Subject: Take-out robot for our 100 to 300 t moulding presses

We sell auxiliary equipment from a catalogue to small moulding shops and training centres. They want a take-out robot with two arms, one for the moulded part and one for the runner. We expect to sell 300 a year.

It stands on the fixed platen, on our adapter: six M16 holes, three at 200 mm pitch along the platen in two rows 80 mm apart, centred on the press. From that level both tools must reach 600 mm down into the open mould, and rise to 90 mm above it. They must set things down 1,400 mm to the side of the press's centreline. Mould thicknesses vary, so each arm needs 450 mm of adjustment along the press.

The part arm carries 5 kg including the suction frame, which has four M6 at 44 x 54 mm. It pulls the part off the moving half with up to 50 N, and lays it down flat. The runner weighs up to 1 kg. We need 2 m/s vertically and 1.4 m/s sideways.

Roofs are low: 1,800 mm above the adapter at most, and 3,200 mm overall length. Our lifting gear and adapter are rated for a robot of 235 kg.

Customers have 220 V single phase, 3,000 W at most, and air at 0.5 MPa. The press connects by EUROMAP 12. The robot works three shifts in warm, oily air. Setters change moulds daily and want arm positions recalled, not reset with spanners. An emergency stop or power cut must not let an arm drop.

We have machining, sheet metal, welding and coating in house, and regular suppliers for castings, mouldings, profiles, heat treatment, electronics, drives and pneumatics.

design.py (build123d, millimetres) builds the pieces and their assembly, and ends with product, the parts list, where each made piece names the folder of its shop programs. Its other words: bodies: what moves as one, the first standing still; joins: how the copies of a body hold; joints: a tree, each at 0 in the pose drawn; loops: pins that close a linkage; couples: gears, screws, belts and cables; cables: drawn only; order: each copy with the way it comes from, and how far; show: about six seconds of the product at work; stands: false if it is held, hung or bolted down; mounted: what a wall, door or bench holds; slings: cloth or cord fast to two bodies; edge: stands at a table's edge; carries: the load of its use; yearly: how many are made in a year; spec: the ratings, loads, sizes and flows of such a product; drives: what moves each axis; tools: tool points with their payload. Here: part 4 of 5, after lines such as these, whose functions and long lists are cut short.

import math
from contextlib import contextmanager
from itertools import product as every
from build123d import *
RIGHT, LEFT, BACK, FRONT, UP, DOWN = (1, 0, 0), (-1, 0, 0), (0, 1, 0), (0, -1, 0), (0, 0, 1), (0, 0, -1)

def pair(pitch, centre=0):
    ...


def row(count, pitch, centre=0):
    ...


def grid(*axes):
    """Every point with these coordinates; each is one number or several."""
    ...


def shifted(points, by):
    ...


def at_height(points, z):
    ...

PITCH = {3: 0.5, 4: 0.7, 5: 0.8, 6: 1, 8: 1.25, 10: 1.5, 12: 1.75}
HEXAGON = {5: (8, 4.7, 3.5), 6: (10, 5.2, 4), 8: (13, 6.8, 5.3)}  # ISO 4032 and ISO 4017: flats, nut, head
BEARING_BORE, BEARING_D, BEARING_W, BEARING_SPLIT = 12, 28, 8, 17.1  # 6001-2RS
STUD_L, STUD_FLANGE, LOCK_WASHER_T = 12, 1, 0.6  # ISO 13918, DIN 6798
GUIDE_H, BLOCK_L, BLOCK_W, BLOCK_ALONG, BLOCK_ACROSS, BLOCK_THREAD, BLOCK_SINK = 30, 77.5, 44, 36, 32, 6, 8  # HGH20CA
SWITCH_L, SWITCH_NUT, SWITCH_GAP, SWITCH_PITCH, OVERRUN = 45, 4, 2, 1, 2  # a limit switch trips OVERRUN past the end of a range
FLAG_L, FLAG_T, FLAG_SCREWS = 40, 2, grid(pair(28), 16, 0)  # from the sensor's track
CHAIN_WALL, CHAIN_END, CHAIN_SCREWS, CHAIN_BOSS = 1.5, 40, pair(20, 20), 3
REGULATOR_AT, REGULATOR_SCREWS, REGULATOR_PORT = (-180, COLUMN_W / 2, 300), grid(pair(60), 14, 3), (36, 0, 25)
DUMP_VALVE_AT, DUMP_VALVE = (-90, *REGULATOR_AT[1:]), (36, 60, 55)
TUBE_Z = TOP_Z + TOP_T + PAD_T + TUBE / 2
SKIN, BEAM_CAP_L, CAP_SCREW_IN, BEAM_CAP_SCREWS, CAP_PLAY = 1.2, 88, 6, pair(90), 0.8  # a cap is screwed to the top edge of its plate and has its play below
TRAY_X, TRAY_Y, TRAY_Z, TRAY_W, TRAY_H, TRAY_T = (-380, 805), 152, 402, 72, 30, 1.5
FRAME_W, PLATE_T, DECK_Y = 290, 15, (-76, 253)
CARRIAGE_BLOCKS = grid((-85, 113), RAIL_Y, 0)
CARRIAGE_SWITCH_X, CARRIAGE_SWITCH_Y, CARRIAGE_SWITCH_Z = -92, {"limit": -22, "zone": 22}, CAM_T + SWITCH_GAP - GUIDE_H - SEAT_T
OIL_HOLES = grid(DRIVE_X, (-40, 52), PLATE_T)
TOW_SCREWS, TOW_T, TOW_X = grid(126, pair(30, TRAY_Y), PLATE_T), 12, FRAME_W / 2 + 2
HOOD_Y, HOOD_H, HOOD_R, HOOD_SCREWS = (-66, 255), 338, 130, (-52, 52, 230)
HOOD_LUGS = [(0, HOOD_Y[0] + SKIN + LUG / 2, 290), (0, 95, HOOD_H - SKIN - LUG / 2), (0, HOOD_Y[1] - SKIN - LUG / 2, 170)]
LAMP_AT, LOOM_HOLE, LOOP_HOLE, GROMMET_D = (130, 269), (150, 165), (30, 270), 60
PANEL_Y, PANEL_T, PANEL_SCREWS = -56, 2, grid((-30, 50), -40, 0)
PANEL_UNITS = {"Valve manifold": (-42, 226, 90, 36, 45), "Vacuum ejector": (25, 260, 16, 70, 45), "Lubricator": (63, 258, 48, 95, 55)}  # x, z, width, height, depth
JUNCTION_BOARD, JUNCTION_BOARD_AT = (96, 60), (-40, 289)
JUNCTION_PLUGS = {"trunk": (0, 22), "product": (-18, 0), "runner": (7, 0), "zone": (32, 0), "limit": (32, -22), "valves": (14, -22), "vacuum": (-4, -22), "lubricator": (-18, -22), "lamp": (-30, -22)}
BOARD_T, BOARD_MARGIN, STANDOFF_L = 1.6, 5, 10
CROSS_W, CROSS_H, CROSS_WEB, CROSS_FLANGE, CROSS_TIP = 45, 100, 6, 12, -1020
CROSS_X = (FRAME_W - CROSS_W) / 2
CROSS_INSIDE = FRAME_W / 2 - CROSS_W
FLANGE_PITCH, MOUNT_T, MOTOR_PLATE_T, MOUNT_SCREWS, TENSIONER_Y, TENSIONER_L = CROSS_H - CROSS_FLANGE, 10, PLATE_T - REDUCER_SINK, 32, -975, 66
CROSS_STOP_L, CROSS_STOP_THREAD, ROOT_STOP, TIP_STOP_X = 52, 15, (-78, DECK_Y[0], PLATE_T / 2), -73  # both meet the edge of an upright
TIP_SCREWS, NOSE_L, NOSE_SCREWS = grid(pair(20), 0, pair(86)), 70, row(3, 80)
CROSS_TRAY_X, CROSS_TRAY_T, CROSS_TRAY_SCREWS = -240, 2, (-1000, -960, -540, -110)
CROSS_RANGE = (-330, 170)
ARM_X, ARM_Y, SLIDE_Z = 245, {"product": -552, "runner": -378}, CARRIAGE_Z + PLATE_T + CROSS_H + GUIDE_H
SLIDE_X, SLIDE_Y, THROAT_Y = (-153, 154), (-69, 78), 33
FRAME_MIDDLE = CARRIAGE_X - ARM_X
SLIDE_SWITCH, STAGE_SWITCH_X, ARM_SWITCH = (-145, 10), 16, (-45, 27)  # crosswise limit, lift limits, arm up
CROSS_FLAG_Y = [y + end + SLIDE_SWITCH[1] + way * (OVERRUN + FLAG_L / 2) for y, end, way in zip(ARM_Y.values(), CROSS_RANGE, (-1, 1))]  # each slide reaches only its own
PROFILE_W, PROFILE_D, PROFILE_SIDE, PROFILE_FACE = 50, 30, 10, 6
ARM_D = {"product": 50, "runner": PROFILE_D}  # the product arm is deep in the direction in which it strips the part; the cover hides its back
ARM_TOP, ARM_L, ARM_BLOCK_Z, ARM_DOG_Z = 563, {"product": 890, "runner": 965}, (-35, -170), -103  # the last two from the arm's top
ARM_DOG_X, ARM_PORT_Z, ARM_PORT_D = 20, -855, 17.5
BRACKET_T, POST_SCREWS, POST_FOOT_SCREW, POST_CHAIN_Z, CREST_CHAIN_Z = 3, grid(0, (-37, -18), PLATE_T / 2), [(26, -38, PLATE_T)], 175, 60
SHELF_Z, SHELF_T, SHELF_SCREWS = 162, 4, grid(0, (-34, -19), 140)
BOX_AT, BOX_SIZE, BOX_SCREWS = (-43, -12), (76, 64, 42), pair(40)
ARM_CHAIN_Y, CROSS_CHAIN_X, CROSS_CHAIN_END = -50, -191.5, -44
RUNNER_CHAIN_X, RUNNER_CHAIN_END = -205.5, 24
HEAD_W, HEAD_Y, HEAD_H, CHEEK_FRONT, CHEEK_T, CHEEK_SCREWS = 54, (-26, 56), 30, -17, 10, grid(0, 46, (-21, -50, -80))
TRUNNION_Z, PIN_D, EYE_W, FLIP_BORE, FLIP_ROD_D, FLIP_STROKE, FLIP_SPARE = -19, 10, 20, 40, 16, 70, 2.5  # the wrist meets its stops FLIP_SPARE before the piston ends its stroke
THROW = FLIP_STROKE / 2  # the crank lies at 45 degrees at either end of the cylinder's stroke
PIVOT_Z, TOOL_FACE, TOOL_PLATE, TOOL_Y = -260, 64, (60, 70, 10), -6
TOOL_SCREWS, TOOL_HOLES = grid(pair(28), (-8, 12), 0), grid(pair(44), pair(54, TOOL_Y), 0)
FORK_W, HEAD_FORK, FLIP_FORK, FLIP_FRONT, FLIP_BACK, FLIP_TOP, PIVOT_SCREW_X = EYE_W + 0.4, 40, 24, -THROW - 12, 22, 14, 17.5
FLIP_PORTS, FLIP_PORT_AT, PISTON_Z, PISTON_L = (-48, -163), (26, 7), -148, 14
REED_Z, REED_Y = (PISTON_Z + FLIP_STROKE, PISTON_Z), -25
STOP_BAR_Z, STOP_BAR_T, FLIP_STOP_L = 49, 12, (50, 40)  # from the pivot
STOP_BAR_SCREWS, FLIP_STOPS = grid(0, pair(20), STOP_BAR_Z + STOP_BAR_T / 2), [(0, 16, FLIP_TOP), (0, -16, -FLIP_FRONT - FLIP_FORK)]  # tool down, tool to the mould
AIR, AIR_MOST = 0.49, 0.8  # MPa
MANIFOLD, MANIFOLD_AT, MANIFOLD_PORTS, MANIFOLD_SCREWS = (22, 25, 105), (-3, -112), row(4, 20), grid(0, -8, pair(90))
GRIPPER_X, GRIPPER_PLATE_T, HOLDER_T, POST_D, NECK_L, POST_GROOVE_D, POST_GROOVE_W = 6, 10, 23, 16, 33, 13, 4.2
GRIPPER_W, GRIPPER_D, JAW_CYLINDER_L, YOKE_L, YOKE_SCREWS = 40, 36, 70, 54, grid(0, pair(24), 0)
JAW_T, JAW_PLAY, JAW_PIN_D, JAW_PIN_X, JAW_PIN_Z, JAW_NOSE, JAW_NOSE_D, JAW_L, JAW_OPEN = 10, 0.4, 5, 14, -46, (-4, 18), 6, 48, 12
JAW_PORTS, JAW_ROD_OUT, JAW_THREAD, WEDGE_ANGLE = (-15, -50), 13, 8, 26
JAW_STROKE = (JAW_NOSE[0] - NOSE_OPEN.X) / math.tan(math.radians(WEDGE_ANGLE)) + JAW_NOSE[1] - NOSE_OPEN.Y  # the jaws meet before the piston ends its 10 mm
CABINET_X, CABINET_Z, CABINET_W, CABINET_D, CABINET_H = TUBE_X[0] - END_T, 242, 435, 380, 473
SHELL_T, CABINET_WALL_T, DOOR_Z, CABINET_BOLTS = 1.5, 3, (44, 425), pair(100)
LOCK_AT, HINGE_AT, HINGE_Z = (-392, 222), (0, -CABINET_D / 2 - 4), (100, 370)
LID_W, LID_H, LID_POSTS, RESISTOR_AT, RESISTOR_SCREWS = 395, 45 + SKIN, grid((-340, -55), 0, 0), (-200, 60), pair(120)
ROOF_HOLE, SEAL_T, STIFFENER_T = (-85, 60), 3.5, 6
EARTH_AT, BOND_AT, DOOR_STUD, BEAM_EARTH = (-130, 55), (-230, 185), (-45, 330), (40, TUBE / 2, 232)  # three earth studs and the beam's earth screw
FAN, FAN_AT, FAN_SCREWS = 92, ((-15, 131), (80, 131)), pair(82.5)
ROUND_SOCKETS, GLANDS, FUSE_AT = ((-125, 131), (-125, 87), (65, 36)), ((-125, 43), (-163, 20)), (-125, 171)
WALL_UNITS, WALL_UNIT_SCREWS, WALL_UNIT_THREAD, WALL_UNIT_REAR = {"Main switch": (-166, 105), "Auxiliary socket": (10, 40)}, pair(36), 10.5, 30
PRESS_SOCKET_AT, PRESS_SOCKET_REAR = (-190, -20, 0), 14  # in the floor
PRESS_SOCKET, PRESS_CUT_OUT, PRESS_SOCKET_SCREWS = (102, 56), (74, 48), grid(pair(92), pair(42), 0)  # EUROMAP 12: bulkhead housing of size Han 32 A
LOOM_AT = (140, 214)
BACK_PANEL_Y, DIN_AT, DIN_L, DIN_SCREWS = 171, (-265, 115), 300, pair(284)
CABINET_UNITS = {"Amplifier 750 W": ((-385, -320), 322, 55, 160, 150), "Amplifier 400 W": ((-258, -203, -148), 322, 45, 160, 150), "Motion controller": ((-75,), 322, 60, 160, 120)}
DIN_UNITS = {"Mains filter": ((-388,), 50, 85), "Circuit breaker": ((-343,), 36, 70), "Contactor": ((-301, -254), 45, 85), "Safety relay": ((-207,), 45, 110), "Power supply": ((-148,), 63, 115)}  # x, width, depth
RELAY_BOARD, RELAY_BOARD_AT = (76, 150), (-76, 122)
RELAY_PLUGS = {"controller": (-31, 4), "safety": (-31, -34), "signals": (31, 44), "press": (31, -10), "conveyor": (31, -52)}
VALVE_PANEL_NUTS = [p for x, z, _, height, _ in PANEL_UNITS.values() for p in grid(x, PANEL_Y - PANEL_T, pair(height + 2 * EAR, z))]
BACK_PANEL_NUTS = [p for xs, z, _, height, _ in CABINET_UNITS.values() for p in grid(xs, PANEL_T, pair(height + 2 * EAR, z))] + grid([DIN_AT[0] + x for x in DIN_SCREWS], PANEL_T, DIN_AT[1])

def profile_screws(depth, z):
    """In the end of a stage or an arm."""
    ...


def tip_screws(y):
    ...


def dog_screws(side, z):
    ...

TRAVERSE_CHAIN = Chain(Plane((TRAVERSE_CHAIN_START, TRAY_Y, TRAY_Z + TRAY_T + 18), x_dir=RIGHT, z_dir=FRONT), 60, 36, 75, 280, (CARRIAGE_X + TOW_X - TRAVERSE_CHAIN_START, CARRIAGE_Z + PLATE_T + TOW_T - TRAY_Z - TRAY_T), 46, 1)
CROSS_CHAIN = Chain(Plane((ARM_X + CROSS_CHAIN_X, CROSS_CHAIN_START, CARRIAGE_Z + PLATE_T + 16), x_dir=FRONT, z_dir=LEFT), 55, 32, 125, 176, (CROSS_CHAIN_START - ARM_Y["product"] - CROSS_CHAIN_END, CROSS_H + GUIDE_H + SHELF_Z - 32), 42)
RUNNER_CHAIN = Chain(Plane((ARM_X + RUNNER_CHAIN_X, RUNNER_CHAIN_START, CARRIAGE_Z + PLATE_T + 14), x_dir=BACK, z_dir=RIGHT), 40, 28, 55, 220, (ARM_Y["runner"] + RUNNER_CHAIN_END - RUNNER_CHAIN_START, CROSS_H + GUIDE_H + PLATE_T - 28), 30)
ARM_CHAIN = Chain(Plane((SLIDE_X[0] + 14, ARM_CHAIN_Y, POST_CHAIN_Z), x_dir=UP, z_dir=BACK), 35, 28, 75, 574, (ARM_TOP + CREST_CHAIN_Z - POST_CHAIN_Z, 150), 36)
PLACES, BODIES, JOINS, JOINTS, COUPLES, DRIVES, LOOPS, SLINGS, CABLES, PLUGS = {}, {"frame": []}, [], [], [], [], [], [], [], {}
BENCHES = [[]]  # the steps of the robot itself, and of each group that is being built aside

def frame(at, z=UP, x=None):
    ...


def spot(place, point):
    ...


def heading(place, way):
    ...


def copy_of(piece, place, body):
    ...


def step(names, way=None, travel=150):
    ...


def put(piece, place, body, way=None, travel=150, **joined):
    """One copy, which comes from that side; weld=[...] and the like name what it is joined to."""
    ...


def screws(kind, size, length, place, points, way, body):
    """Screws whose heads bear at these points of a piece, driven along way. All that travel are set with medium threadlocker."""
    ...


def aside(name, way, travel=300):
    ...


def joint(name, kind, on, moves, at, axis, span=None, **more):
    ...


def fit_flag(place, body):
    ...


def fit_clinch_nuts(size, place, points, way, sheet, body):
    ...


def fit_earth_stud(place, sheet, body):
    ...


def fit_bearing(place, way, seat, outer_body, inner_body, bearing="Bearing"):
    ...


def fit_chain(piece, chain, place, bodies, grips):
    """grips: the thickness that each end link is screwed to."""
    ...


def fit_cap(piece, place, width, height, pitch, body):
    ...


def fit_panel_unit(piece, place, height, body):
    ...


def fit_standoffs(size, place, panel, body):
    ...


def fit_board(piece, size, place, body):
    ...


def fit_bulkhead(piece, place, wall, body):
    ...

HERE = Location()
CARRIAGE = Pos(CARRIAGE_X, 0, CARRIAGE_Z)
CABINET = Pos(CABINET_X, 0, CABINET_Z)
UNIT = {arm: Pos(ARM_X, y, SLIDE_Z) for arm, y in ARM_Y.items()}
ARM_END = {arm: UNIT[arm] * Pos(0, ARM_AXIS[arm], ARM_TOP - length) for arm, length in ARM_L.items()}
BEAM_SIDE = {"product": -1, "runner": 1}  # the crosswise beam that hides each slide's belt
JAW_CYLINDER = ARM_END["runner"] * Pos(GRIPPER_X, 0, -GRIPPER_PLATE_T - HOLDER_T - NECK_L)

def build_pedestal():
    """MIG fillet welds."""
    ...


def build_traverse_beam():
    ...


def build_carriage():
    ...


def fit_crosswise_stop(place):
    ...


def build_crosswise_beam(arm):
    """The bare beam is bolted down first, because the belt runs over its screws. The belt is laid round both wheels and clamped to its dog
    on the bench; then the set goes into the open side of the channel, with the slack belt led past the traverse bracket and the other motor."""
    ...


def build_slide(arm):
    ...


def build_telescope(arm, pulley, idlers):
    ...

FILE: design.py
def build_wrist():
    wrist, arm = ARM_END["product"], "product arm"
    pivot, crank = wrist * Pos(0, THROW, PIVOT_Z), wrist * Pos(0, 0, PIVOT_Z - THROW)
    head = put("Wrist head", wrist, arm, DOWN)
    screws("Cap", 5, 35, wrist, profile_screws(ARM_D["product"], 5 - HEAD_H), UP, arm)
    cylinder = [copy_of("Flip cylinder", wrist, "flip barrel"), copy_of("Flip rod", wrist, "flip rod")]
    step(cylinder, DOWN)
    put("Dowel 10x50", wrist * frame((-25, 0, TRUNNION_Z), RIGHT), arm, RIGHT, press=[head])
    put("Rod eye", crank, "flip rod", DOWN)
    with aside("flip block", DOWN):
        flip = put("Flip block", pivot, "tool")
        pin = put("Dowel 12x70", pivot * frame((-35, 0, 0), RIGHT), "tool", RIGHT)
        screws("Set", 6, 12, pivot, [(PIVOT_SCREW_X, BEARING_BORE / 2 + 12, 0)], FRONT, "tool")
        put("Tool plate", pivot * Pos(0, 0, -TOOL_FACE), "tool", DOWN)
        screws("Cap", 5, 16, pivot, at_height(TOOL_SCREWS, 5 - TOOL_FACE), UP, "tool")
    put("Dowel 10x50", crank * frame((-25, 0, 0), RIGHT), "tool", RIGHT, press=[flip])
    for side, hand in ((-1, "Left"), (1, "Right")):
        with aside(hand.lower() + " cheek", (side, 0, 0), 100):
            cheek = put(hand + " wrist cheek", wrist * Pos(side * HEAD_W / 2, 0, 0), arm)
            ring = fit_bearing(pivot * frame((side * HEAD_W / 2, 0, 0), (side, 0, 0)), DOWN, cheek, arm, "tool")
        JOINS.append([ring, pin, "press"])
        screws("Cap", 6, 16, wrist, shifted(CHEEK_SCREWS, (side * (HEAD_W / 2 + CHEEK_T - 6), 0, 0)), (-side, 0, 0), arm)
    with aside("wrist stops", BACK):
        put("Stop bar", pivot, arm)
        for (x, y, z), length in zip(FLIP_STOPS, FLIP_STOP_L):
            screws("Hex", 8, length, pivot, [(x, y, z + length)], DOWN, arm)
            put("Nut M8", pivot * Pos(x, y, STOP_BAR_Z - HEXAGON[8][1]), arm, DOWN, length)
    for side in (-1, 1):
        screws("Cap", 5, 16, pivot, shifted(STOP_BAR_SCREWS, (side * (HEAD_W / 2 + CHEEK_T - 5), 0, 0)), (-side, 0, 0), arm)
    width, depth, _ = MANIFOLD
    manifold = wrist * Pos(-HEAD_W / 2 - CHEEK_T, *MANIFOLD_AT)
    put("Air manifold", manifold, arm, LEFT)
    screws("Cap", 4, 30, manifold, shifted(MANIFOLD_SCREWS, (-width, 0, 0)), RIGHT, arm)
    for way, ports in ((LEFT, grid(-width, 0, MANIFOLD_PORTS)), (BACK, grid(-width / 2, depth / 2, MANIFOLD_PORTS))):
        step([copy_of("Push fitting", manifold * frame(at, way), arm) for at in ports], way, 30)
    joint("wrist flip", "hinge", arm, "tool", spot(pivot, (0, 0, 0)), LEFT, (0, 90))
    joint("flip barrel swing", "hinge", arm, "flip barrel", spot(wrist, (0, 0, TRUNNION_Z)), LEFT, (-1, 4))
    joint("flip stroke", "slide", "flip barrel", "flip rod", spot(wrist, (0, 0, -150)), UP, (0, FLIP_STROKE))
    LOOPS.append({"between": ["flip rod", "tool"], "at": spot(crank, (0, 0, 0)), "axis": RIGHT})
    torque = math.pi / 4 * (FLIP_BORE ** 2 - FLIP_ROD_D ** 2) * THROW / 1000
    DRIVES.append({"joint": "wrist flip", "by": cylinder, "rated": int(torque * AIR), "peak": int(torque * AIR_MOST), "speed": 180})


def build_gripper():
    end, arm, yoke_place = ARM_END["runner"], "runner arm", JAW_CYLINDER * Pos(0, 0, -JAW_CYLINDER_L)
    put("Gripper plate", end, arm, DOWN)
    put("Gripper holder", end * Pos(0, 0, -GRIPPER_PLATE_T), arm, DOWN)
    screws("Cap", 5, 40, end, profile_screws(PROFILE_D, 5 - GRIPPER_PLATE_T - HOLDER_T), UP, arm)
    with aside("gripper", DOWN):
        cylinder = [copy_of("Jaw cylinder", JAW_CYLINDER, arm), copy_of("Jaw rod", JAW_CYLINDER, "jaw rod")]
        step(cylinder)
        put("Gripper post", JAW_CYLINDER * Pos(0, 0, NECK_L), arm, UP)
        screws("Cap", 6, 60, JAW_CYLINDER, [(0, 0, NECK_L + HOLDER_T - 7)], DOWN, arm)
        put("Jaw wedge", yoke_place * Pos(0, 0, -JAW_ROD_OUT), "jaw rod", DOWN)
        cheeks = [put("Jaw cheek", yoke_place * Rot(0, 0, turn), arm, DOWN) for turn in (0, 180)]
        screws("Cap", 5, 65, yoke_place, at_height(YOKE_SCREWS, -YOKE_L), UP, arm)
        joint("grip", "slide", arm, "jaw rod", spot(yoke_place, (0, 0, 0)), UP, (0, JAW_STROKE))
        for side, name in ((-1, "left jaw"), (1, "right jaw")):
            pin = yoke_place * Pos(side * JAW_PIN_X, 0, JAW_PIN_Z)
            place, slot = pin * Rot(0, 0, 90 - 90 * side) * Rot(0, -JAW_OPEN, 0), heading(Rot(0, -side * WEDGE_ANGLE, 0), DOWN)
            put("Jaw", place, name, slot, 50)
            put("Dowel 5x32", pin * frame((0, -16, 0), BACK), arm, FRONT, 50, press=cheeks)
            joint(name, "hinge", arm, name, spot(pin, (0, 0, 0)), (0, side, 0), (0, JAW_OPEN))
            LOOPS.append({"between": ["jaw rod", name], "type": "slot", "at": spot(place, (JAW_NOSE[0], 0, JAW_NOSE[1])), "axis": BACK, "along": slot})
    lock = end * frame((GRIPPER_X, 0, -GRIPPER_PLATE_T - HOLDER_T / 2), BACK)
    screws("Dog", 6, 16, lock, [(0, 0, POST_GROOVE_D / 2 + 16)], DOWN, arm)
    put("Nut M6", lock * Pos(0, 0, PROFILE_D / 2 + 1), arm, BACK, 30)
    DRIVES.append({"joint": "grip", "by": cylinder, "rated": 200, "peak": 330, "speed": 100})  # 25 bore on its rod side, at 0.49 and 0.8 MPa


def build_arm_unit(arm):
    """Built on the bench, and run onto the crosswise rails from the tip."""
    unit, slide = UNIT[arm], arm + " slide"
    post = unit * Pos(SLIDE_X[0], 0, 0)
    clear = {"runner crosswise": CROSS_RANGE[1]} if arm == "product" else {"product crosswise": CROSS_RANGE[0]}  # both slides share the rails; the controller keeps them apart
    with aside(arm + " unit", FRONT, 900):
        build_telescope(arm, *build_slide(arm))
        build_wrist() if arm == "product" else build_gripper()
        with aside(arm + " chain post", LEFT):
            fit_clinch_nuts(5, post, SHELF_SCREWS, RIGHT, put("Chain post", post, slide), slide)
        screws("Button", 5, 12, post, shifted(POST_SCREWS, (-BRACKET_T, 0, 0)), RIGHT, slide)
        screws("Button", 5, 12, post, shifted(POST_FOOT_SCREW, (0, 0, BRACKET_T)), DOWN, slide)
        fit_chain("Arm chain", ARM_CHAIN, unit, (slide, arm + " arm"), (BRACKET_T, BRACKET_T))
        with aside(arm + " junction box", LEFT):
            put("Box shelf", post, slide)
            put("Junction box", post * Pos(*BOX_AT, SHELF_Z + SHELF_T), slide, UP)
            screws("Button", 4, 12, post * Pos(*BOX_AT, SHELF_Z), grid(BOX_SCREWS, 20, 0), UP, slide)
        screws("Button", 5, 10, post, shifted(SHELF_SCREWS, (-BRACKET_T - SHELF_T, 0, 0)), RIGHT, slide)
    screws("Cap", 5, 20, unit, dog_screws(BEAM_SIDE[arm], PLATE_T - 5), DOWN, slide)
    joint(arm + " crosswise", "slide", "carriage", slide, spot(unit, (FRAME_MIDDLE, 0, -GUIDE_H)), BACK, CROSS_RANGE, after=clear)


def build_crosswise_frame():
    for arm in ("runner", "product"):
        build_crosswise_beam(arm)
    for y in CROSS_FLAG_Y:
        fit_flag(frame((ARM_X + SLIDE_SWITCH[0], y, SLIDE_Z - GUIDE_H), UP, FRONT), "carriage")
    fit_crosswise_stop(CARRIAGE * frame(ROOT_STOP, FRONT))
    for arm in ("runner", "product"):
        build_arm_unit(arm)
    tip = CARRIAGE * Pos(0, CROSS_TIP, PLATE_T + CROSS_H / 2)
    with aside("tip plate", FRONT):
        put("Tip plate", tip, "carriage")
        fit_crosswise_stop(tip * frame((TIP_STOP_X, 0, 0), BACK))
    screws("Cap", 5, 25, tip, tip_screws(-PLATE_T), BACK, "carriage")
    screws("Cap", 5, 40, tip, grid(pair(2 * CROSS_INSIDE - MOUNT_T), -PLATE_T, 0), BACK, "carriage")  # jack screws
    fit_cap("Nose cap", tip * Rot(0, 0, -90), FRAME_W, CROSS_H, NOSE_SCREWS, "carriage")
    put("Crosswise tray", CARRIAGE * Pos(0, 0, PLATE_T), "carriage", LEFT)
    screws("Cap", 5, 12, CARRIAGE, grid(-CROSS_X, CROSS_TRAY_SCREWS, PLATE_T - CROSS_TRAY_T), UP, "carriage")
    fit_chain("Crosswise chain", CROSS_CHAIN, HERE, ("carriage", "product slide"), (CROSS_TRAY_T, SHELF_T))
    fit_chain("Runner chain", RUNNER_CHAIN, HERE, ("carriage", "runner slide"), (CROSS_TRAY_T, SHELF_T))


def on_valve_panel(x, z):
    return CARRIAGE * frame((x, PANEL_Y, z), BACK, LEFT)


def build_hood():
    put("Tow bar", CARRIAGE * Pos(0, TRAY_Y, PLATE_T), "carriage", RIGHT)
    screws("Cap", 5, 20, CARRIAGE, at_height(TOW_SCREWS, PLATE_T + TOW_T - 5), DOWN, "carriage")
    fit_chain("Traverse chain", TRAVERSE_CHAIN, HERE, ("frame", "carriage"), (TRAY_T, TOW_T))
    with aside("valve panel", UP, 400):
        panel = put("Valve panel", CARRIAGE, "carriage")
        fit_standoffs(JUNCTION_BOARD, on_valve_panel(*JUNCTION_BOARD_AT), panel, "carriage")
        fit_clinch_nuts(4, CARRIAGE, VALVE_PANEL_NUTS, FRONT, panel, "carriage")
    screws("Cap", 5, 12, CARRIAGE, at_height(PANEL_SCREWS, PLATE_T + PANEL_T), DOWN, "carriage")
    for piece, (x, z, _, height, _) in PANEL_UNITS.items():
        fit_panel_unit(piece, on_valve_panel(x, z), height, "carriage")
    fit_board("Junction board", JUNCTION_BOARD, on_valve_panel(*JUNCTION_BOARD_AT), "carriage")
    outside = FRAME_W / 2 + SKIN
    with aside("hood left cheek", UP, 400):
        put("Hood left cheek", CARRIAGE * Pos(-outside, 0, 0), "carriage")
        for at in (LOOM_HOLE, LOOP_HOLE):
            put("Hood grommet", CARRIAGE * frame((-outside, *at), RIGHT), "carriage", LEFT, 30)
    screws("Button", 5, 10, CARRIAGE, grid(-outside, HOOD_SCREWS, PLATE_T / 2), RIGHT, "carriage")
    with aside("hood", UP, 400):
        hood = put("Hood", CARRIAGE, "carriage")
        put("Hood right cheek", CARRIAGE * Pos(FRAME_W / 2, 0, 0), "carriage", RIGHT, weld=[hood])  # TIG, ground flush
        for k, at in enumerate(shifted(HOOD_LUGS, (-FRAME_W / 2, 0, 0)), 1):
            with aside(f"hood lug {k}", LEFT):
                lug = put("Hood lug", CARRIAGE * Pos(at), "carriage", weld=[hood])
                fit_clinch_nuts(5, CARRIAGE * Pos(at), [(PANEL_T, 0, 0)], RIGHT, lug, "carriage")
        fit_bulkhead("Alarm lamp", CARRIAGE * frame((outside, *LAMP_AT), RIGHT), SKIN, "carriage")
    screws("Button", 5, 10, CARRIAGE, grid(outside, HOOD_SCREWS, PLATE_T / 2), LEFT, "carriage")
    screws("Button", 5, 8, CARRIAGE, shifted(HOOD_LUGS, (-outside, 0, 0)), RIGHT, "carriage")


def on_back_panel(x, z):
    return CABINET * frame((x, BACK_PANEL_Y, z), FRONT, RIGHT)


def on_side_wall(y, z):
    return CABINET * frame((0, y, z), RIGHT, BACK)


def through_doorway(*moves):
    """The last step comes in by the open front of the cabinet."""
    BENCHES[-1][-1] = {"put": BENCHES[-1][-1]["put"], "path": [*moves, (0, -CABINET_D, 0)]}


def build_cabinet():
    roof, lock = CABINET * Pos(0, 0, CABINET_H), CABINET * frame((LOCK_AT[0], -CABINET_D / 2, LOCK_AT[1]), FRONT, RIGHT)
    with aside("cabinet", LEFT):
        shell = put("Cabinet shell", CABINET, "frame")
        fit_clinch_nuts(4, CABINET * Pos(PRESS_SOCKET_AT), at_height(PRESS_SOCKET_SCREWS, SHELL_T), UP, shell, "frame")
        with aside("back panel", UP, 500):
            panel = put("Back panel", CABINET * Pos(0, BACK_PANEL_Y, 0), "frame", weld=[shell])
            fit_clinch_nuts(4, CABINET * Pos(0, BACK_PANEL_Y, 0), BACK_PANEL_NUTS, BACK, panel, "frame")
            fit_standoffs(RELAY_BOARD, on_back_panel(*RELAY_BOARD_AT), panel, "frame")
            for at in (EARTH_AT, BOND_AT):
                fit_earth_stud(on_back_panel(*at), panel, "frame")
        sides = [put("Cabinet left side", CABINET * Pos(-CABINET_W, 0, 0), "frame", LEFT, weld=[shell]), put("Cabinet right side", CABINET, "frame", RIGHT, weld=[shell])]
        put("Wall stiffener", Pos(CABINET_X - CABINET_WALL_T, 0, TUBE_Z), "frame", UP, 400, weld=sides[1:])
        put("Cabinet roof", roof, "frame", UP, weld=[shell, *sides])
        for z in HINGE_Z:
            put("Hinge lug", CABINET * Pos(*HINGE_AT, z), "frame", FRONT, weld=sides[1:])
        put("Door seal", CABINET * Pos(-CABINET_W, -CABINET_D / 2, 0), "frame", FRONT, glue=sides[:1])
        for piece, places in (("Round socket", ROUND_SOCKETS), ("Cable gland", GLANDS), ("Fuse holder", [FUSE_AT])):
            for at in places:
                fit_bulkhead(piece, on_side_wall(*at), CABINET_WALL_T, "frame")
                through_doorway((-60, 0, 0), (0, 0, 100))
        for piece, at in WALL_UNITS.items():
            put(piece, on_side_wall(*at), "frame", RIGHT)
            screws("Button", 4, 12, on_side_wall(*at), grid(0, WALL_UNIT_SCREWS, -CABINET_WALL_T), UP, "frame")
            through_doorway((-60, 0, 0), (0, 0, 100))
        put("Press socket", CABINET * Pos(PRESS_SOCKET_AT), "frame", DOWN)
        screws("Button", 4, 10, CABINET * Pos(PRESS_SOCKET_AT), at_height(PRESS_SOCKET_SCREWS, -4), UP, "frame")
        for at in FAN_AT:
            put("Fan", on_side_wall(*at) * Pos(0, 0, -CABINET_WALL_T - 25), "frame", LEFT, 50)
            put("Fan guard", on_side_wall(*at), "frame", RIGHT)
            screws("Button", 4, 20, on_side_wall(*at), grid(FAN_SCREWS, FAN_SCREWS, 6), DOWN, "frame")
        put("Wall grommet", on_side_wall(*LOOM_AT) * Pos(0, 0, -CABINET_WALL_T), "frame", RIGHT)
        put("Roof grommet", roof * Pos(*ROOF_HOLE, -SHELL_T), "frame", UP)
        put("Braking resistor", roof * Pos(*RESISTOR_AT, 0), "frame", UP)
        screws("Button", 4, 8, roof * Pos(*RESISTOR_AT, -SHELL_T), grid(RESISTOR_SCREWS, 0, 0), UP, "frame")
        through_doorway((0, 0, -100))
        step([copy_of("Hex spacer", roof * Pos(at), "frame") for at in LID_POSTS], UP)
        screws("Button", 4, 8, roof, at_height(LID_POSTS, -SHELL_T), UP, "frame")
        through_doorway((0, 0, -100))
        put("Resistor cover", roof * Pos(-LID_W / 2, 0, 0), "frame", UP)
        screws("Button", 4, 8, roof, at_height(LID_POSTS, LID_H), DOWN, "frame")
    screws("Cap", 8, 20, Pos(CABINET_X - CABINET_WALL_T - STIFFENER_T, 0, TUBE_Z), grid(0, CABINET_BOLTS, CABINET_BOLTS), RIGHT, "frame")
    rail = put("DIN rail", on_back_panel(*DIN_AT), "frame", FRONT, 400)
    screws("Button", 4, 8, on_back_panel(*DIN_AT), grid(DIN_SCREWS, 0, 1), DOWN, "frame")
    fit_board("Relay board", RELAY_BOARD, on_back_panel(*RELAY_BOARD_AT), "frame")
    for piece, (xs, z, _, height, _) in CABINET_UNITS.items():
        for x in xs:
            fit_panel_unit(piece, on_back_panel(x, z), height, "frame")
    for piece, (xs, _, _) in DIN_UNITS.items():
        for x in xs:
            put(piece, on_back_panel(x, DIN_AT[1]), "frame", FRONT, 400, snap=[rail])
    with aside("door", FRONT):
        door = put("Cabinet door", CABINET * Pos(0, -CABINET_D / 2, 0), "door")
        for z in HINGE_Z:
            put("Hinge knuckle", CABINET * Pos(*HINGE_AT, z), "door", FRONT, weld=[door])
        fit_earth_stud(CABINET * frame((DOOR_STUD[0], SHELL_T - CABINET_D / 2, DOOR_STUD[1]), BACK), door, "door")
        step([copy_of("Lock case", lock, "door"), copy_of("Lock handle", lock, "lock")], FRONT)
        put("Lock nut", lock * Pos(0, 0, -SHELL_T - 5), "door", BACK)
        cam = put("Lock cam", lock, "lock", BACK)
        screws("Button", 4, 8, lock, [(0, 0, -14)], UP, "lock")
    through_doorway((20, 0, 0))
    BENCHES[-1][-1]["turn"] = {"at": spot(lock, (-25, 0, -2 * SHELL_T - SEAL_T)), "axis": DOWN, "angle": 2.5}  # the cam is hooked in, and the door swung onto its lugs
    for z in HINGE_Z:
        put("Hinge bolt", CABINET * Pos(*HINGE_AT, z), "frame", UP, 60)
    joint("door", "hinge", "frame", "door", spot(CABINET, (*HINGE_AT, HINGE_Z[0])), UP, (0, 100), after={"lock": 90}, holds_by=[cam, sides[0]])
    joint("lock", "hinge", "door", "lock", spot(lock, (0, 0, 0)), BACK, (0, 90), holds_by=["Lock case-1", "Lock handle-1"])


build_pedestal()
build_traverse_beam()
build_carriage()
build_crosswise_frame()
build_hood()
build_cabinet()


# ---------------------------------------------------------------- cables and tubes
SHEATH, AIR_TUBE, OIL_TUBE, WIRE, EARTH = "black rubber", "#cfd8dc plastic", "#d8c98a plastic", "#30508c plastic", "#9ab520 plastic"
LANES, ROWS = row(6, 8.4), {"power": -4.5, "encoder": 4.5}  # in the traverse chain
LOOM = ("signal", "runner crosswise", "runner vertical", "product vertical", "traverse", "product crosswise")  # by lane; the air tube lies on the signal cable
CROSS_LANES = dict(zip(("vacuum", "back", "forth", "signal", "power", "encoder"), (-1, -7.5, -14, 5.5, 13, 20.5)))
RUNNER_LANES = {"forth": 14, "back": 9.5, "signal": 4, "encoder": -2.5, "power": -10}
BESIDE_CHAIN, U_TURN = 34, 27  # in the tray, the lines of both slides pass between the runner chain and the beam
ARM_LANES = {"forth": (1, 4), "back": (8, 4), "vacuum": (8, -4), "signal": (1, -4)}
UNDER_SHELF, BOX_TOP = SHELF_Z - CROSS_CHAIN.height / 2, SHELF_Z + SHELF_T + BOX_SIZE[2]
UNDER_TOW_PLATE = PLATE_T - RUNNER_CHAIN.height / 2
BOX_X, BOX_BACK = SLIDE_X[0] + BOX_AT[0], BOX_AT[1] + BOX_SIZE[1] / 2


def laid(body, place, *corners, radius=40):
    """Stations along straight runs with rounded corners; the bends share a run that is too short for the radius."""
    points = [Vector(spot(place, corner)) for corner in corners]
    runs = [b - a for a, b in zip(points, points[1:])]
    tangents = [0] + [math.tan(math.radians(a.get_angle(b)) / 2) for a, b in zip(runs, runs[1:])] + [0]
    stations = [(points[0], runs[0].normalized())]
    for k, (before, after) in enumerate(zip(runs, runs[1:]), 1):
        r = min(radius, (before.length - 1) / (tangents[k - 1] + tangents[k]), (after.length - 1) / (tangents[k] + tangents[k + 1]))
        way, axis, angle = before.normalized(), Axis((0, 0, 0), before.cross(after)), before.get_angle(after)
        inward, count = axis.direction.cross(way) * r, math.ceil(angle / 46)
        for turn in row(count + 1, angle / count, angle / 2):
            stations.append((points[k] - way * r * tangents[k] + inward - inward.rotate(axis, turn), way.rotate(axis, turn)))
    return [(body, point, way) for point, way in stations + [(points[-1], runs[-1].normalized())]]


def chained(chain, place, bodies, inward, side):
    """Stations inside a drag chain, between its end links."""
    place, stations = place * Location(chain.plane), []
    for s in (*row(5, (chain.bend_end - chain.standing) / 4, (chain.bend_end + chain.standing) / 2), chain.length - 2 * CHAIN_END):
        point, way = chain.pose(s, inward)
        stations.append((bodies[s > chain.bend_end + 1], Vector(spot(place, point + Vector(0, 0, side))), Vector(heading(place, way))))
    return stations


def mouth(chain, end, inward, side):
    return tuple(chain.plane.from_local_coords(chain.pose(end * chain.length, inward)[0] + Vector(0, 0, side)))


def cable(d, finish, *legs):
    CABLES.append({"d": d, "finish": finish, "through": [[body, [round(v, 2) for v in point], [round(v, 4) for v in way]] for leg in legs for body, point, way in leg]})


def plug(axis, kind, place, offset):
    """A point by a motor's plug, in the frame given."""
    _, motor, plugs = PLUGS[axis]
    return tuple(Vector(spot(place.inverse() * motor, plugs[kind == "encoder"])) + Vector(offset))


def on_junction_board(name, lead=50):
    x, y, z = spot(CARRIAGE.inverse() * on_valve_panel(*JUNCTION_BOARD_AT), (*JUNCTION_PLUGS[name], STANDOFF_L - PANEL_T + BOARD_T))
    return [(x, y, z), (x, y + lead, z)]


def on_panel_unit(name, dx, dz, lead=40):
    x, z, _, _, depth = PANEL_UNITS[name]
    return [(x + dx, PANEL_Y + depth, z + dz), (x + dx, PANEL_Y + depth + lead, z + dz)]

def along_beam(line, kind):
    """From an amplifier, the controller or the dump valve to the carriage. Gives the stations, and their end on the carriage."""
    side, inward = LANES[LOOM.index(line)], ROWS[kind]
    sources = zip(("traverse", "product vertical", "runner vertical", "product crosswise", "runner crosswise", "signal"), sum((unit[0] for unit in CABINET_UNITS.values()), ()))
    x, y, z = CABINET_X + dict(sources)[line] + 2 * inward, LOOM_AT[0] + side, CABINET_Z + LOOM_AT[1] + inward
    _, middle, _, height, _ = CABINET_UNITS["Motion controller"]
    lane, floor, entry = TRAY_Y + side, TRAY_Z + TRAY_T + 9 + inward, mouth(TRAVERSE_CHAIN, 0, inward, -side)
    start = [(x, y, CABINET_Z + middle - height / 2), (x, y, z), (TRAY_X[0], y, z), (TRAY_X[0] + 130, lane, floor)]
    if (line, kind) == ("signal", "encoder"):
        x, y, z = shifted([DUMP_VALVE_AT], (DUMP_VALVE[0] / 2, REGULATOR_PORT[2], 0))[0]
        start = [(x, y, z), (x + 60, y, z), (x + 60, y, floor + 50), (x + 180, lane, floor + 50), (x + 280, lane, floor)]
    stations = laid("frame", HERE, *start, (entry[0] - 120, lane, floor), (entry[0] - 30, *entry[1:]), entry)
    return stations + chained(TRAVERSE_CHAIN, HERE, ("frame", "carriage"), inward, -side), spot(CARRIAGE.inverse(), mouth(TRAVERSE_CHAIN, 1, inward, -side))


def to_slide(arm, line, in_hood, on_slide):
    """Out of the hood, along the tray and through the slide's own chain; the runner's lines turn back into theirs."""
    unit, bodies = UNIT[arm], ("carriage", arm + " slide")
    chain, side, (y, z) = (CROSS_CHAIN, CROSS_LANES[line], LOOM_HOLE) if arm == "product" else (RUNNER_CHAIN, RUNNER_LANES[line], LOOP_HOLE)
    x, start, middle = entry = spot(CARRIAGE.inverse(), mouth(chain, 0, 0, side))
    y += CROSS_LANES[line]
    if arm == "product":
        lane, floor = x + BESIDE_CHAIN, PLATE_T + 4.5
        run = [(-70, y, z), (x, y, z), (lane, 40, z), (lane, -110, floor), (lane, start + 200, floor), (x, start + 110, floor), (x, start + 30, middle)]
    else:
        lane = x + 2 * (U_TURN - side)
        run = [(-100, y, z), (lane - 26, y, z), (lane, 20, 200), (lane, -112, middle), (lane, start - 50, middle), (x, start - 50, middle)]
    return laid("carriage", CARRIAGE, *in_hood, *run, entry) + chained(chain, HERE, bodies, 0, side) + laid(bodies[1], unit, spot(unit.inverse(), mouth(chain, 1, 0, side)), *on_slide)


def down_arm(arm, line, outside):
    """Over the arm's chain, down inside the arm and out of its port; outside is measured from the arm's lower end."""
    inward, side = ARM_LANES[line]
    x, y, z = spot(ARM_END[arm].inverse() * UNIT[arm], mouth(ARM_CHAIN, 1, inward, side))
    lane, port = 0.8 * side, ARM_L[arm] + ARM_PORT_Z + 4.2 - 0.93 * inward
    inside = [(x, y, z), (x, y, z - 15), (x, lane, z - 55), (x - 14.5, lane, port + 60), (x - 14.5, lane, port), (outside[0], lane, port)]
    return chained(ARM_CHAIN, UNIT[arm], (arm + " slide", arm + " arm"), inward, side) + laid(arm + " arm", ARM_END[arm], *inside[:-1], (PROFILE_W / 2, lane, port), radius=20) \
        + laid(arm + " arm", ARM_END[arm], (PROFILE_W / 2, lane, port), inside[-1], *outside[1:], radius=90 if arm == "runner" else 40)[1:]


def wire_motors():
    for kind, d in (("power", 8), ("encoder", 6)):
        thin = kind == "encoder"
        for axis in LOOM[1:]:
            stations, start = along_beam(axis, kind)
            (_, y, z), riser, side = start, 110 - 12 * thin, CROSS_LANES[kind]
            if axis == "traverse":
                end = plug(axis, kind, CARRIAGE, (8, 0, 0))
                rest = laid("carriage", CARRIAGE, start, (riser, y, z), (riser, *end[1:]), end)
            elif axis == "product crosswise":
                end = plug(axis, kind, CARRIAGE, (0, 4, -9) if thin else (12, -3.5, 0))
                rest = laid("carriage", CARRIAGE, start, *([(125, y, z), (*end[:2], z)] if thin else [(125, y, z), (75, *end[1:])]), end)
            elif axis == "runner crosswise":
                end = plug(axis, kind, CARRIAGE, (12, 0, 0))
                rest = laid("carriage", CARRIAGE, start, (75 - 40 * thin, y, z), (25 - 45 * thin, *end[1:]), end)
            elif axis == "runner vertical":
                end, ahead = plug(axis, kind, UNIT["runner"], (0, -8, 0)), -16 - 10 * thin
                loop = [(RUNNER_CHAIN_X + RUNNER_LANES[kind], ahead, UNDER_TOW_PLATE), (end[0], ahead, end[2])]
                rest = to_slide("runner", kind, [start, (riser, y, z), (riser, y, LOOP_HOLE[1] - 10 * thin)], loop + [end])
            else:
                end = plug(axis, kind, UNIT["product"], (0, 0, 9))
                loop = [(CROSS_CHAIN_X - side, end[1] - 22 * thin, UNDER_SHELF), (*end[:2], UNDER_SHELF)]
                rest = to_slide("product", kind, [start, (-60 - 12 * thin, y, z)], loop + [end])
            cable(d, SHEATH, stations, rest)


def wire_carriage():
    stations, start = along_beam("signal", "power")
    cable(8, SHEATH, stations, laid("carriage", CARRIAGE, start, (110, *start[1:]), (110, start[1], 305), *on_junction_board("trunk", 110)[::-1]))
    y, z = REGULATOR_AT[1] + REGULATOR_PORT[2], REGULATOR_AT[2]
    cable(8, AIR_TUBE, laid("frame", HERE, (REGULATOR_AT[0] + REGULATOR_PORT[0], y, z), (DUMP_VALVE_AT[0] - DUMP_VALVE[0] / 2, y, z)))
    stations, start = along_beam("signal", "encoder")
    cable(8, AIR_TUBE, stations, laid("carriage", CARRIAGE, start, (98, *start[1:]), (98, start[1], 220), *on_panel_unit("Valve manifold", 34, -6, 70)[::-1]))
    cable(4, AIR_TUBE, laid("carriage", CARRIAGE, *on_panel_unit("Valve manifold", 34, 6, 22), *on_panel_unit("Vacuum ejector", 0, -22, 22)[::-1]))
    for name, unit, at in (("valves", "Valve manifold", (11, 5)), ("vacuum", "Vacuum ejector", (0, 26)), ("lubricator", "Lubricator", (0, 35))):
        cable(4, SHEATH, laid("carriage", CARRIAGE, *on_junction_board(name, 62), *on_panel_unit(unit, *at, 24)[::-1]))
    lamp = FRAME_W / 2 + SKIN - 20
    cable(3, SHEATH, laid("carriage", CARRIAGE, *on_junction_board("lamp", 120), (lamp - 60, *LAMP_AT), (lamp, *LAMP_AT)))
    for name, y in CARRIAGE_SWITCH_Y.items():
        cable(3, SHEATH, laid("carriage", CARRIAGE, *on_junction_board(name, 72 + y), (CARRIAGE_SWITCH_X, y + 26, 190), *grid(CARRIAGE_SWITCH_X, y, (150, CARRIAGE_SWITCH_Z + SWITCH_L))))
    oiler, middle, _, height, _ = PANEL_UNITS["Lubricator"]
    for x, y, _ in CARRIAGE_BLOCKS:
        side, (hole_x, hole_y, _) = math.copysign(1, x), OIL_HOLES[y > 0]
        outlet, lane = oiler + 3 * side + 12 * (y > 0), hole_y + 2.2 * side
        drop = [(outlet, -20, 185), (outlet, 39, 150), (outlet, 39, 29)] if y > 0 else [(outlet, -20, 150), (hole_x, lane, 60)]
        cable(4, OIL_TUBE, laid("carriage", CARRIAGE, (outlet, -20, middle - height / 2), *drop, *[(hole_x, lane, 29)] * (y > 0), (hole_x, lane, -8), (x - side * BLOCK_L / 2, y, -8), radius=13))


def wire_arm_unit(arm):
    unit, slide, product_side = UNIT[arm], arm + " slide", arm == "product"
    jaws = spot(ARM_END["runner"].inverse() * JAW_CYLINDER, (GRIPPER_W / 2, 0, 0))
    for k, line in enumerate(("forth", "back", "vacuum")[:2 + product_side]):
        x, y, z = entry = mouth(ARM_CHAIN, 0, *ARM_LANES[line])
        if product_side:
            source = on_panel_unit("Vacuum ejector", 0, -10, 90) if k == 2 else on_panel_unit("Valve manifold", -15 + 8 * k, 0, 90)
            source.append((-70, LOOM_HOLE[0] + CROSS_LANES[line], source[0][2]))
            turn = [(CROSS_CHAIN_X - CROSS_LANES[line], 16 + 7 * k, UNDER_SHELF), (x + 7 * (k == 2), 16 + 7 * k, UNDER_SHELF)]
            fitting = (-HEAD_W / 2 - CHEEK_T - MANIFOLD[0] / 2, MANIFOLD_AT[0] + MANIFOLD[1] / 2 + 16, MANIFOLD_AT[1] + MANIFOLD_PORTS[-1])
            outside = [55, (55, 95, -20), (fitting[0], 95, fitting[2]), fitting] if k == 2 else [64 - 8 * k, (64 - 8 * k, FLIP_PORT_AT[1], FLIP_PORTS[1 - k]), (*FLIP_PORT_AT, FLIP_PORTS[1 - k])]
        else:
            source = on_panel_unit("Valve manifold", -38 + 8 * k, -4, LOOP_HOLE[0] + CROSS_LANES[line] + 11)
            lane, ahead, port = RUNNER_CHAIN_X + RUNNER_LANES[line], 4 - 6 * k, jaws[2] + JAW_PORTS[1 - k]
            turn = [(lane, ahead, UNDER_TOW_PLATE), (lane, ahead + 14, 60), (x, ahead + 14, 100), (x, ahead + 14, UNDER_SHELF)]
            outside = [50 - 3 * k, (118 - 5 * k, 3, -5), (78 - 3 * k, 0, port), (jaws[0] + 10, 0, port)]
        cable(*((6, AIR_TUBE) if product_side else (4, SHEATH)), to_slide(arm, line, source, turn + [(x, y, UNDER_SHELF), entry]), down_arm(arm, line, outside))
    if product_side:
        x, source = CROSS_CHAIN_X - CROSS_LANES["signal"], on_junction_board(arm, 140)
        cable(6, SHEATH, to_slide(arm, "signal", source + [(-70, LOOM_HOLE[0] + CROSS_LANES["signal"], source[0][2])], [(x, 50, UNDER_SHELF), (x, 50, BOX_TOP - 14), (x, BOX_BACK, BOX_TOP - 14)]))
    else:
        x = RUNNER_CHAIN_X + RUNNER_LANES["signal"]
        cable(6, SHEATH, to_slide(arm, "signal", on_junction_board(arm, 82), [(x, -6, UNDER_TOW_PLATE), (x, -6, UNDER_SHELF), (x, 50, UNDER_SHELF), (x, 50, BOX_TOP - 14), (x, BOX_BACK, BOX_TOP - 14)]))
    x, y, z = entry = mouth(ARM_CHAIN, 0, *ARM_LANES["signal"])
    reed = [48, (48, REED_Y, REED_Z[0] + 4), (4, REED_Y, REED_Z[0] + 4)] if product_side else [50, (118, -3, -5), (78, -12, jaws[2] - 32), (jaws[0], -12, jaws[2] - 32)]
    cable(3, SHEATH, laid(slide, unit, (BOX_X + BOX_SIZE[0] / 2, 5, BOX_TOP - 20), (x, 5, BOX_TOP - 20), (x, -15, z - 18), (x, y, z - 18), entry), down_arm(arm, "signal", reed))
    if product_side:
        upper, lower = REED_Z[0] - 4, REED_Z[1]
        cable(3, SHEATH, laid("flip barrel", ARM_END[arm], (4, REED_Y, upper), (18, REED_Y, upper), (18, REED_Y, lower), (4, REED_Y, lower)))  # the second reed switch shares the lead
    tail, behind, over = SWITCH_L + FLAG_T + SWITCH_GAP, SLIDE_Y[1] + 10, 27
    leads = ([(STAGE_SWITCH_X, PROFILE_D / 2 + tail, PLATE_T / 2), (STAGE_SWITCH_X, behind, PLATE_T / 2), (-12, behind, over), (SLIDE_X[0] - 12, behind, over), (SLIDE_X[0] - 12, 2, over)],
             [(*SLIDE_SWITCH, tail - GUIDE_H), (*SLIDE_SWITCH, 40), (SLIDE_X[0] - 16, 2, 55)],
             [(-PROFILE_W / 2 - tail, *ARM_SWITCH), (SLIDE_X[0] + 16, *ARM_SWITCH), (SLIDE_X[0] + 16, -2, over), (SLIDE_X[0] - 20, -2, over)])
    for lead in leads:
        x, y, _ = lead[-1]
        cable(3, SHEATH, laid(slide, unit, *lead, (x, y, SHELF_Z - 8), (x, 45, SHELF_Z - 8), (x, 45, BOX_TOP - 24), (x, BOX_BACK, BOX_TOP - 24), radius=14))


def terminal(name, dx=0, dz=0, k=0):
    """On the front of a unit in the cabinet."""
    if name in DIN_UNITS:
        xs, _, depth = DIN_UNITS[name]
        return xs[k] + dx, BACK_PANEL_Y - depth + 20, DIN_AT[1] + 34 * dz
    if name in CABINET_UNITS:
        xs, z, width, _, depth = CABINET_UNITS[name]
        return xs[k] + dx * width / 4, BACK_PANEL_Y - depth, z + dz
    return RELAY_BOARD_AT[0] + dx, BACK_PANEL_Y - STANDOFF_L + PANEL_T - BOARD_T, RELAY_BOARD_AT[1] + dz


def wire_cabinet():
    def jumper(d, a, b, y, finish=WIRE):
        cable(d, finish, laid("frame", CABINET, a, (a[0], y, a[2]), (b[0], y, b[2]), b, radius=25))

    def from_wall(d, x, at, b, finish=WIRE):
        cable(d, finish, laid("frame", CABINET, (x, *at), (min(b[0], x - 28), *at), (b[0], max(at[0] + 25, b[1] - 50), b[2]), b, radius=35))

    def from_press(d, dx, b):
        x, y = PRESS_SOCKET_AT[0] + dx, PRESS_SOCKET_AT[1]
        cable(d, WIRE, laid("frame", CABINET, (x, y, PRESS_SOCKET_REAR), (x, y, b[2]), (b[0], y + 45, b[2]), b, radius=30))

    switch, amplifiers = WALL_UNITS["Main switch"], [(name, k) for name, unit in CABINET_UNITS.items() for k in range(len(unit[0]))][:-1]
    cable(9, SHEATH, laid("frame", CABINET, (50, *GLANDS[0]), (-75, *GLANDS[0]), (-75, switch[0], switch[1] - 4), (-WALL_UNIT_REAR, switch[0], switch[1] - 4)))  # mains cord, 3 x 2.5
    from_wall(4, -10, GLANDS[0], (EARTH_AT[0], BACK_PANEL_Y - STUD_L, EARTH_AT[1]), EARTH)  # the cord's earth core
    bond, (x, face, z), y = (BOND_AT[0], BACK_PANEL_Y - STUD_L, BOND_AT[1]), BEAM_EARTH, LOOM_AT[0] - 12
    cable(4, EARTH, laid("frame", CABINET, bond, (bond[0], 95, bond[2]), (-90, 95, z), (-40, y, z), (x, y, z), (x, face + 2.5, z), radius=20))
    (x, z), y = DOOR_STUD, SHELL_T + STUD_L - CABINET_D / 2
    cable(4, EARTH, laid("frame", CABINET, bond, (bond[0], -50, bond[2]), (x, -50, z), (x, y + 80, z), (x, y + 80, z - 110), (x, y + 55, z - 110), radius=20),
          laid("door", CABINET, (x, y + 25, z - 25), (x, y + 25, z), (x, y, z), radius=20))
    jumper(3, bond, terminal("Mains filter", 15, 1), 60, EARTH)
    from_wall(8, 50, GLANDS[1], terminal("Motion controller", -1, -60), SHEATH)  # lead of the teach pendant
    from_wall(6, -WALL_UNIT_REAR, (switch[0], switch[1] + 5), terminal("Circuit breaker", 0, -1), SHEATH)
    jumper(6, terminal("Circuit breaker", 0, 1), terminal("Mains filter", 0, 1), 70, SHEATH)
    jumper(6, terminal("Mains filter", 10, -1), terminal("Contactor", -10, -1), 65, SHEATH)
    jumper(6, terminal("Contactor", -10, 1), terminal("Contactor", 0, -1, 1), 70, SHEATH)
    jumper(4, terminal("Mains filter", -10, -1), terminal("Power supply", -15, -1), 30, SHEATH)
    for n, (name, k) in enumerate(amplifiers):
        jumper(5, terminal("Contactor", 7 * n - 17, 1, 1), terminal(name, -1, -55, k), -10, SHEATH)
        jumper(4, terminal("Motion controller", -1, 60 - 12 * n), terminal(name, 1, 60 - 12 * n, k), -5)
        jumper(3, bond, terminal(name, 1, -68, k), 2, EARTH)
    for (name, k), (neighbour, n) in zip(amplifiers, amplifiers[1:]):
        jumper(5, terminal(name, -1, -10, k), terminal(neighbour, -1, -25, n), -8, SHEATH)  # DC link: every axis brakes into the one resistor
    for name, k in amplifiers[1:3]:
        jumper(3, terminal("Safety relay", -8, 1), terminal(name, 1, -40, k), -22)  # supply of the lift motors' brakes
    from_wall(3, -30, (FUSE_AT[0] - 4, FUSE_AT[1]), terminal("Power supply", 20, 1))
    from_wall(3, -30, (FUSE_AT[0] + 4, FUSE_AT[1]), terminal("Motion controller", 1, -60))
    jumper(3, terminal("Power supply", 26, 1), terminal("Motion controller", 1, -48), 15)  # 0 V
    jumper(3, terminal("Power supply", -20, 1), terminal("Safety relay", 5, 1), 40)
    for k in (0, 1):
        jumper(3, terminal("Safety relay", 13 * k - 16, 1), terminal("Contactor", 18, 1, k), 50 - 5 * k)  # coil and mirror contact
    jumper(3, terminal("Safety relay", 11, 1), terminal("Motion controller", -1, -40), -16)
    jumper(3, terminal("Safety relay", 18, -1), terminal("Relay board", *RELAY_PLUGS["safety"]), 42)
    start, (y, z) = terminal("Safety relay", 18, 1), (LOOM_AT[0] + 4, LOOM_AT[1] - 17)
    x, behind, top = spot(CABINET.inverse(), shifted([DUMP_VALVE_AT], (0, REGULATOR_PORT[2], DUMP_VALVE[1] / 2))[0])
    cable(4, SHEATH, laid("frame", CABINET, start, (start[0], 45, start[2]), (start[0], 45, z), (-60, y, z), (22, y, z), (22, behind, 140), (x, behind, 140), (x, behind, top), radius=15))
    jumper(6, terminal("Motion controller", 1, -30), terminal("Relay board", *RELAY_PLUGS["controller"]), -20)
    for k, at in enumerate(ROUND_SOCKETS[:2]):
        from_wall(5, -16, at, terminal("Safety relay", 9 * k - 16, -1))
    from_wall(5, -16, ROUND_SOCKETS[2], terminal("Relay board", *RELAY_PLUGS["conveyor"]))
    from_wall(5, -WALL_UNIT_REAR, WALL_UNITS["Auxiliary socket"], terminal("Motion controller", 1, -18))
    from_press(6, -20, terminal("Safety relay", 4, -1))  # stop buttons both ways, and the press's guards
    from_press(8, 20, terminal("Relay board", *RELAY_PLUGS["press"]))
    from_press(6, 0, terminal("Relay board", *RELAY_PLUGS["signals"]))
    for k, ((y, z), pole) in enumerate(every(FAN_AT, pair(4))):
        corner, end = (y - FAN / 2 + 2, z + 28 + pole), terminal("Power supply", 6 * k - 10, 1)
        cable(3, WIRE, laid("frame", CABINET, (-CABINET_WALL_T - 25, *corner), (end[0], *corner), end, radius=20))
    end, lead = terminal("Amplifier 750 W", -1, 68), CABINET_H + 16
    cable(5, SHEATH, laid("frame", CABINET, (RESISTOR_AT[0] + 70, RESISTOR_AT[1], lead), (*ROOF_HOLE, lead), (*ROOF_HOLE, lead - 50), (end[0], -25, lead - 50), (end[0], -25, end[2]), end, radius=20))


wire_motors()
wire_carriage()
wire_arm_unit("product")
wire_arm_unit("runner")
wire_cabinet()

# ---------------------------------------------------------------- parts list
WHITE, BLUE, GREY, BLACK = "#e6eaee paint", "#3c93cc paint", "#d3d5d2 paint", "#202224 paint"
S235, DC01, C45, FREE_STEEL, PLATE, EXTRUSION, WELDABLE = "mild steel S235", "steel DC01", "steel C45", "free-cutting steel 11SMnPb30", "aluminium 6061-T6", "aluminium 6063-T6", "aluminium 5754-H111"
MADE = [
    (WELDABLE, WHITE, "Foot, Pedestal front, Pedestal back, Column wall, Gusset sole, Gusset sleeve, Pedestal top"),
    (S235, WHITE, "Traverse tube, Beam pad, Rail seat, Beam end, Stop pad"),
    (DC01, WHITE, "Hood, Hood right cheek, Hood left cheek, Hood lug, Louvred cover"),
    (DC01, BLUE, "Beam cap, Beam cap cheek, Nose cap, Nose cap cheek, Chain post, Product crest, Runner crest"),
    (DC01, GREY, "Cabinet shell, Cabinet roof, Cabinet left side, Cabinet right side, Cabinet door, Resistor cover, Back panel, Crosswise tray"),
    (S235, GREY, "Box shelf, Tow plate, Wall stiffener"),
    (WELDABLE, BLACK, "Traverse tray, Tray hanger"),
    (DC01, "zinc steel", "Switch flag, Inner flange, Valve panel"),
    (S235, "zinc steel", "Grip plate, Shaft washer, Outer flange, Limit cam, Zone cam"),
    (S235, "#35503f paint", "End stop"),
    (FREE_STEEL, "blackened steel", "Idler axle, Wide idler axle"),
    (FREE_STEEL, "zinc steel", "Gripper post"),
    (C45, "steel", "Jaw, Jaw wedge, Rod eye"),
    (EXTRUSION, WHITE, "Left beam, Right beam"),
    (EXTRUSION, "aluminium", "Stage, Product arm, Runner arm"),
    (PLATE, "aluminium", "Belt grip, Drive pulley, Traverse pulley, Idler, Wide idler, Clamp plate, Carriage plate, Traverse bracket, Tow bar, Motor plate, Crosswise stop, Tip plate"),
    (PLATE, "aluminium", "Tensioner, Idler slide, Slide plate, Upright, Belt dog, Fixed dog, Arm dog, Stage end, Belt anchor, Catch bar, Gripper holder"),
    (PLATE, "#8f9080 anodised", "Jaw cheek"),
    (PLATE, WHITE, "Anchor plate"),
    (PLATE, BLUE, "Brace"),
    (PLATE, "#1d1e20 anodised", "Wrist head, Left wrist cheek, Right wrist cheek, Flip block, Stop bar, Tool plate, Air manifold, Gripper plate"),
    ("FR4", "green plastic", "Junction board, Relay board"),
]


def female(points, way, size, depth, pitch=None):
    return [{"male": False, "d": size, "pitch": pitch or PITCH[size], "from": list(p), "to": list(Vector(p) + Vector(way) * depth)} for p in points]


def male(size, start, end, pitch=None):
    return [{"male": True, "d": size, "pitch": pitch or PITCH[size], "from": [0, 0, start], "to": [0, 0, end]}]


def bought(name, material, finish, grams=None, threads=None, **more):
    return {"bought": name, "material": material, "finish": finish, **({"grams": grams} if grams else {}), **({"threads": threads} if threads else {}), **more}
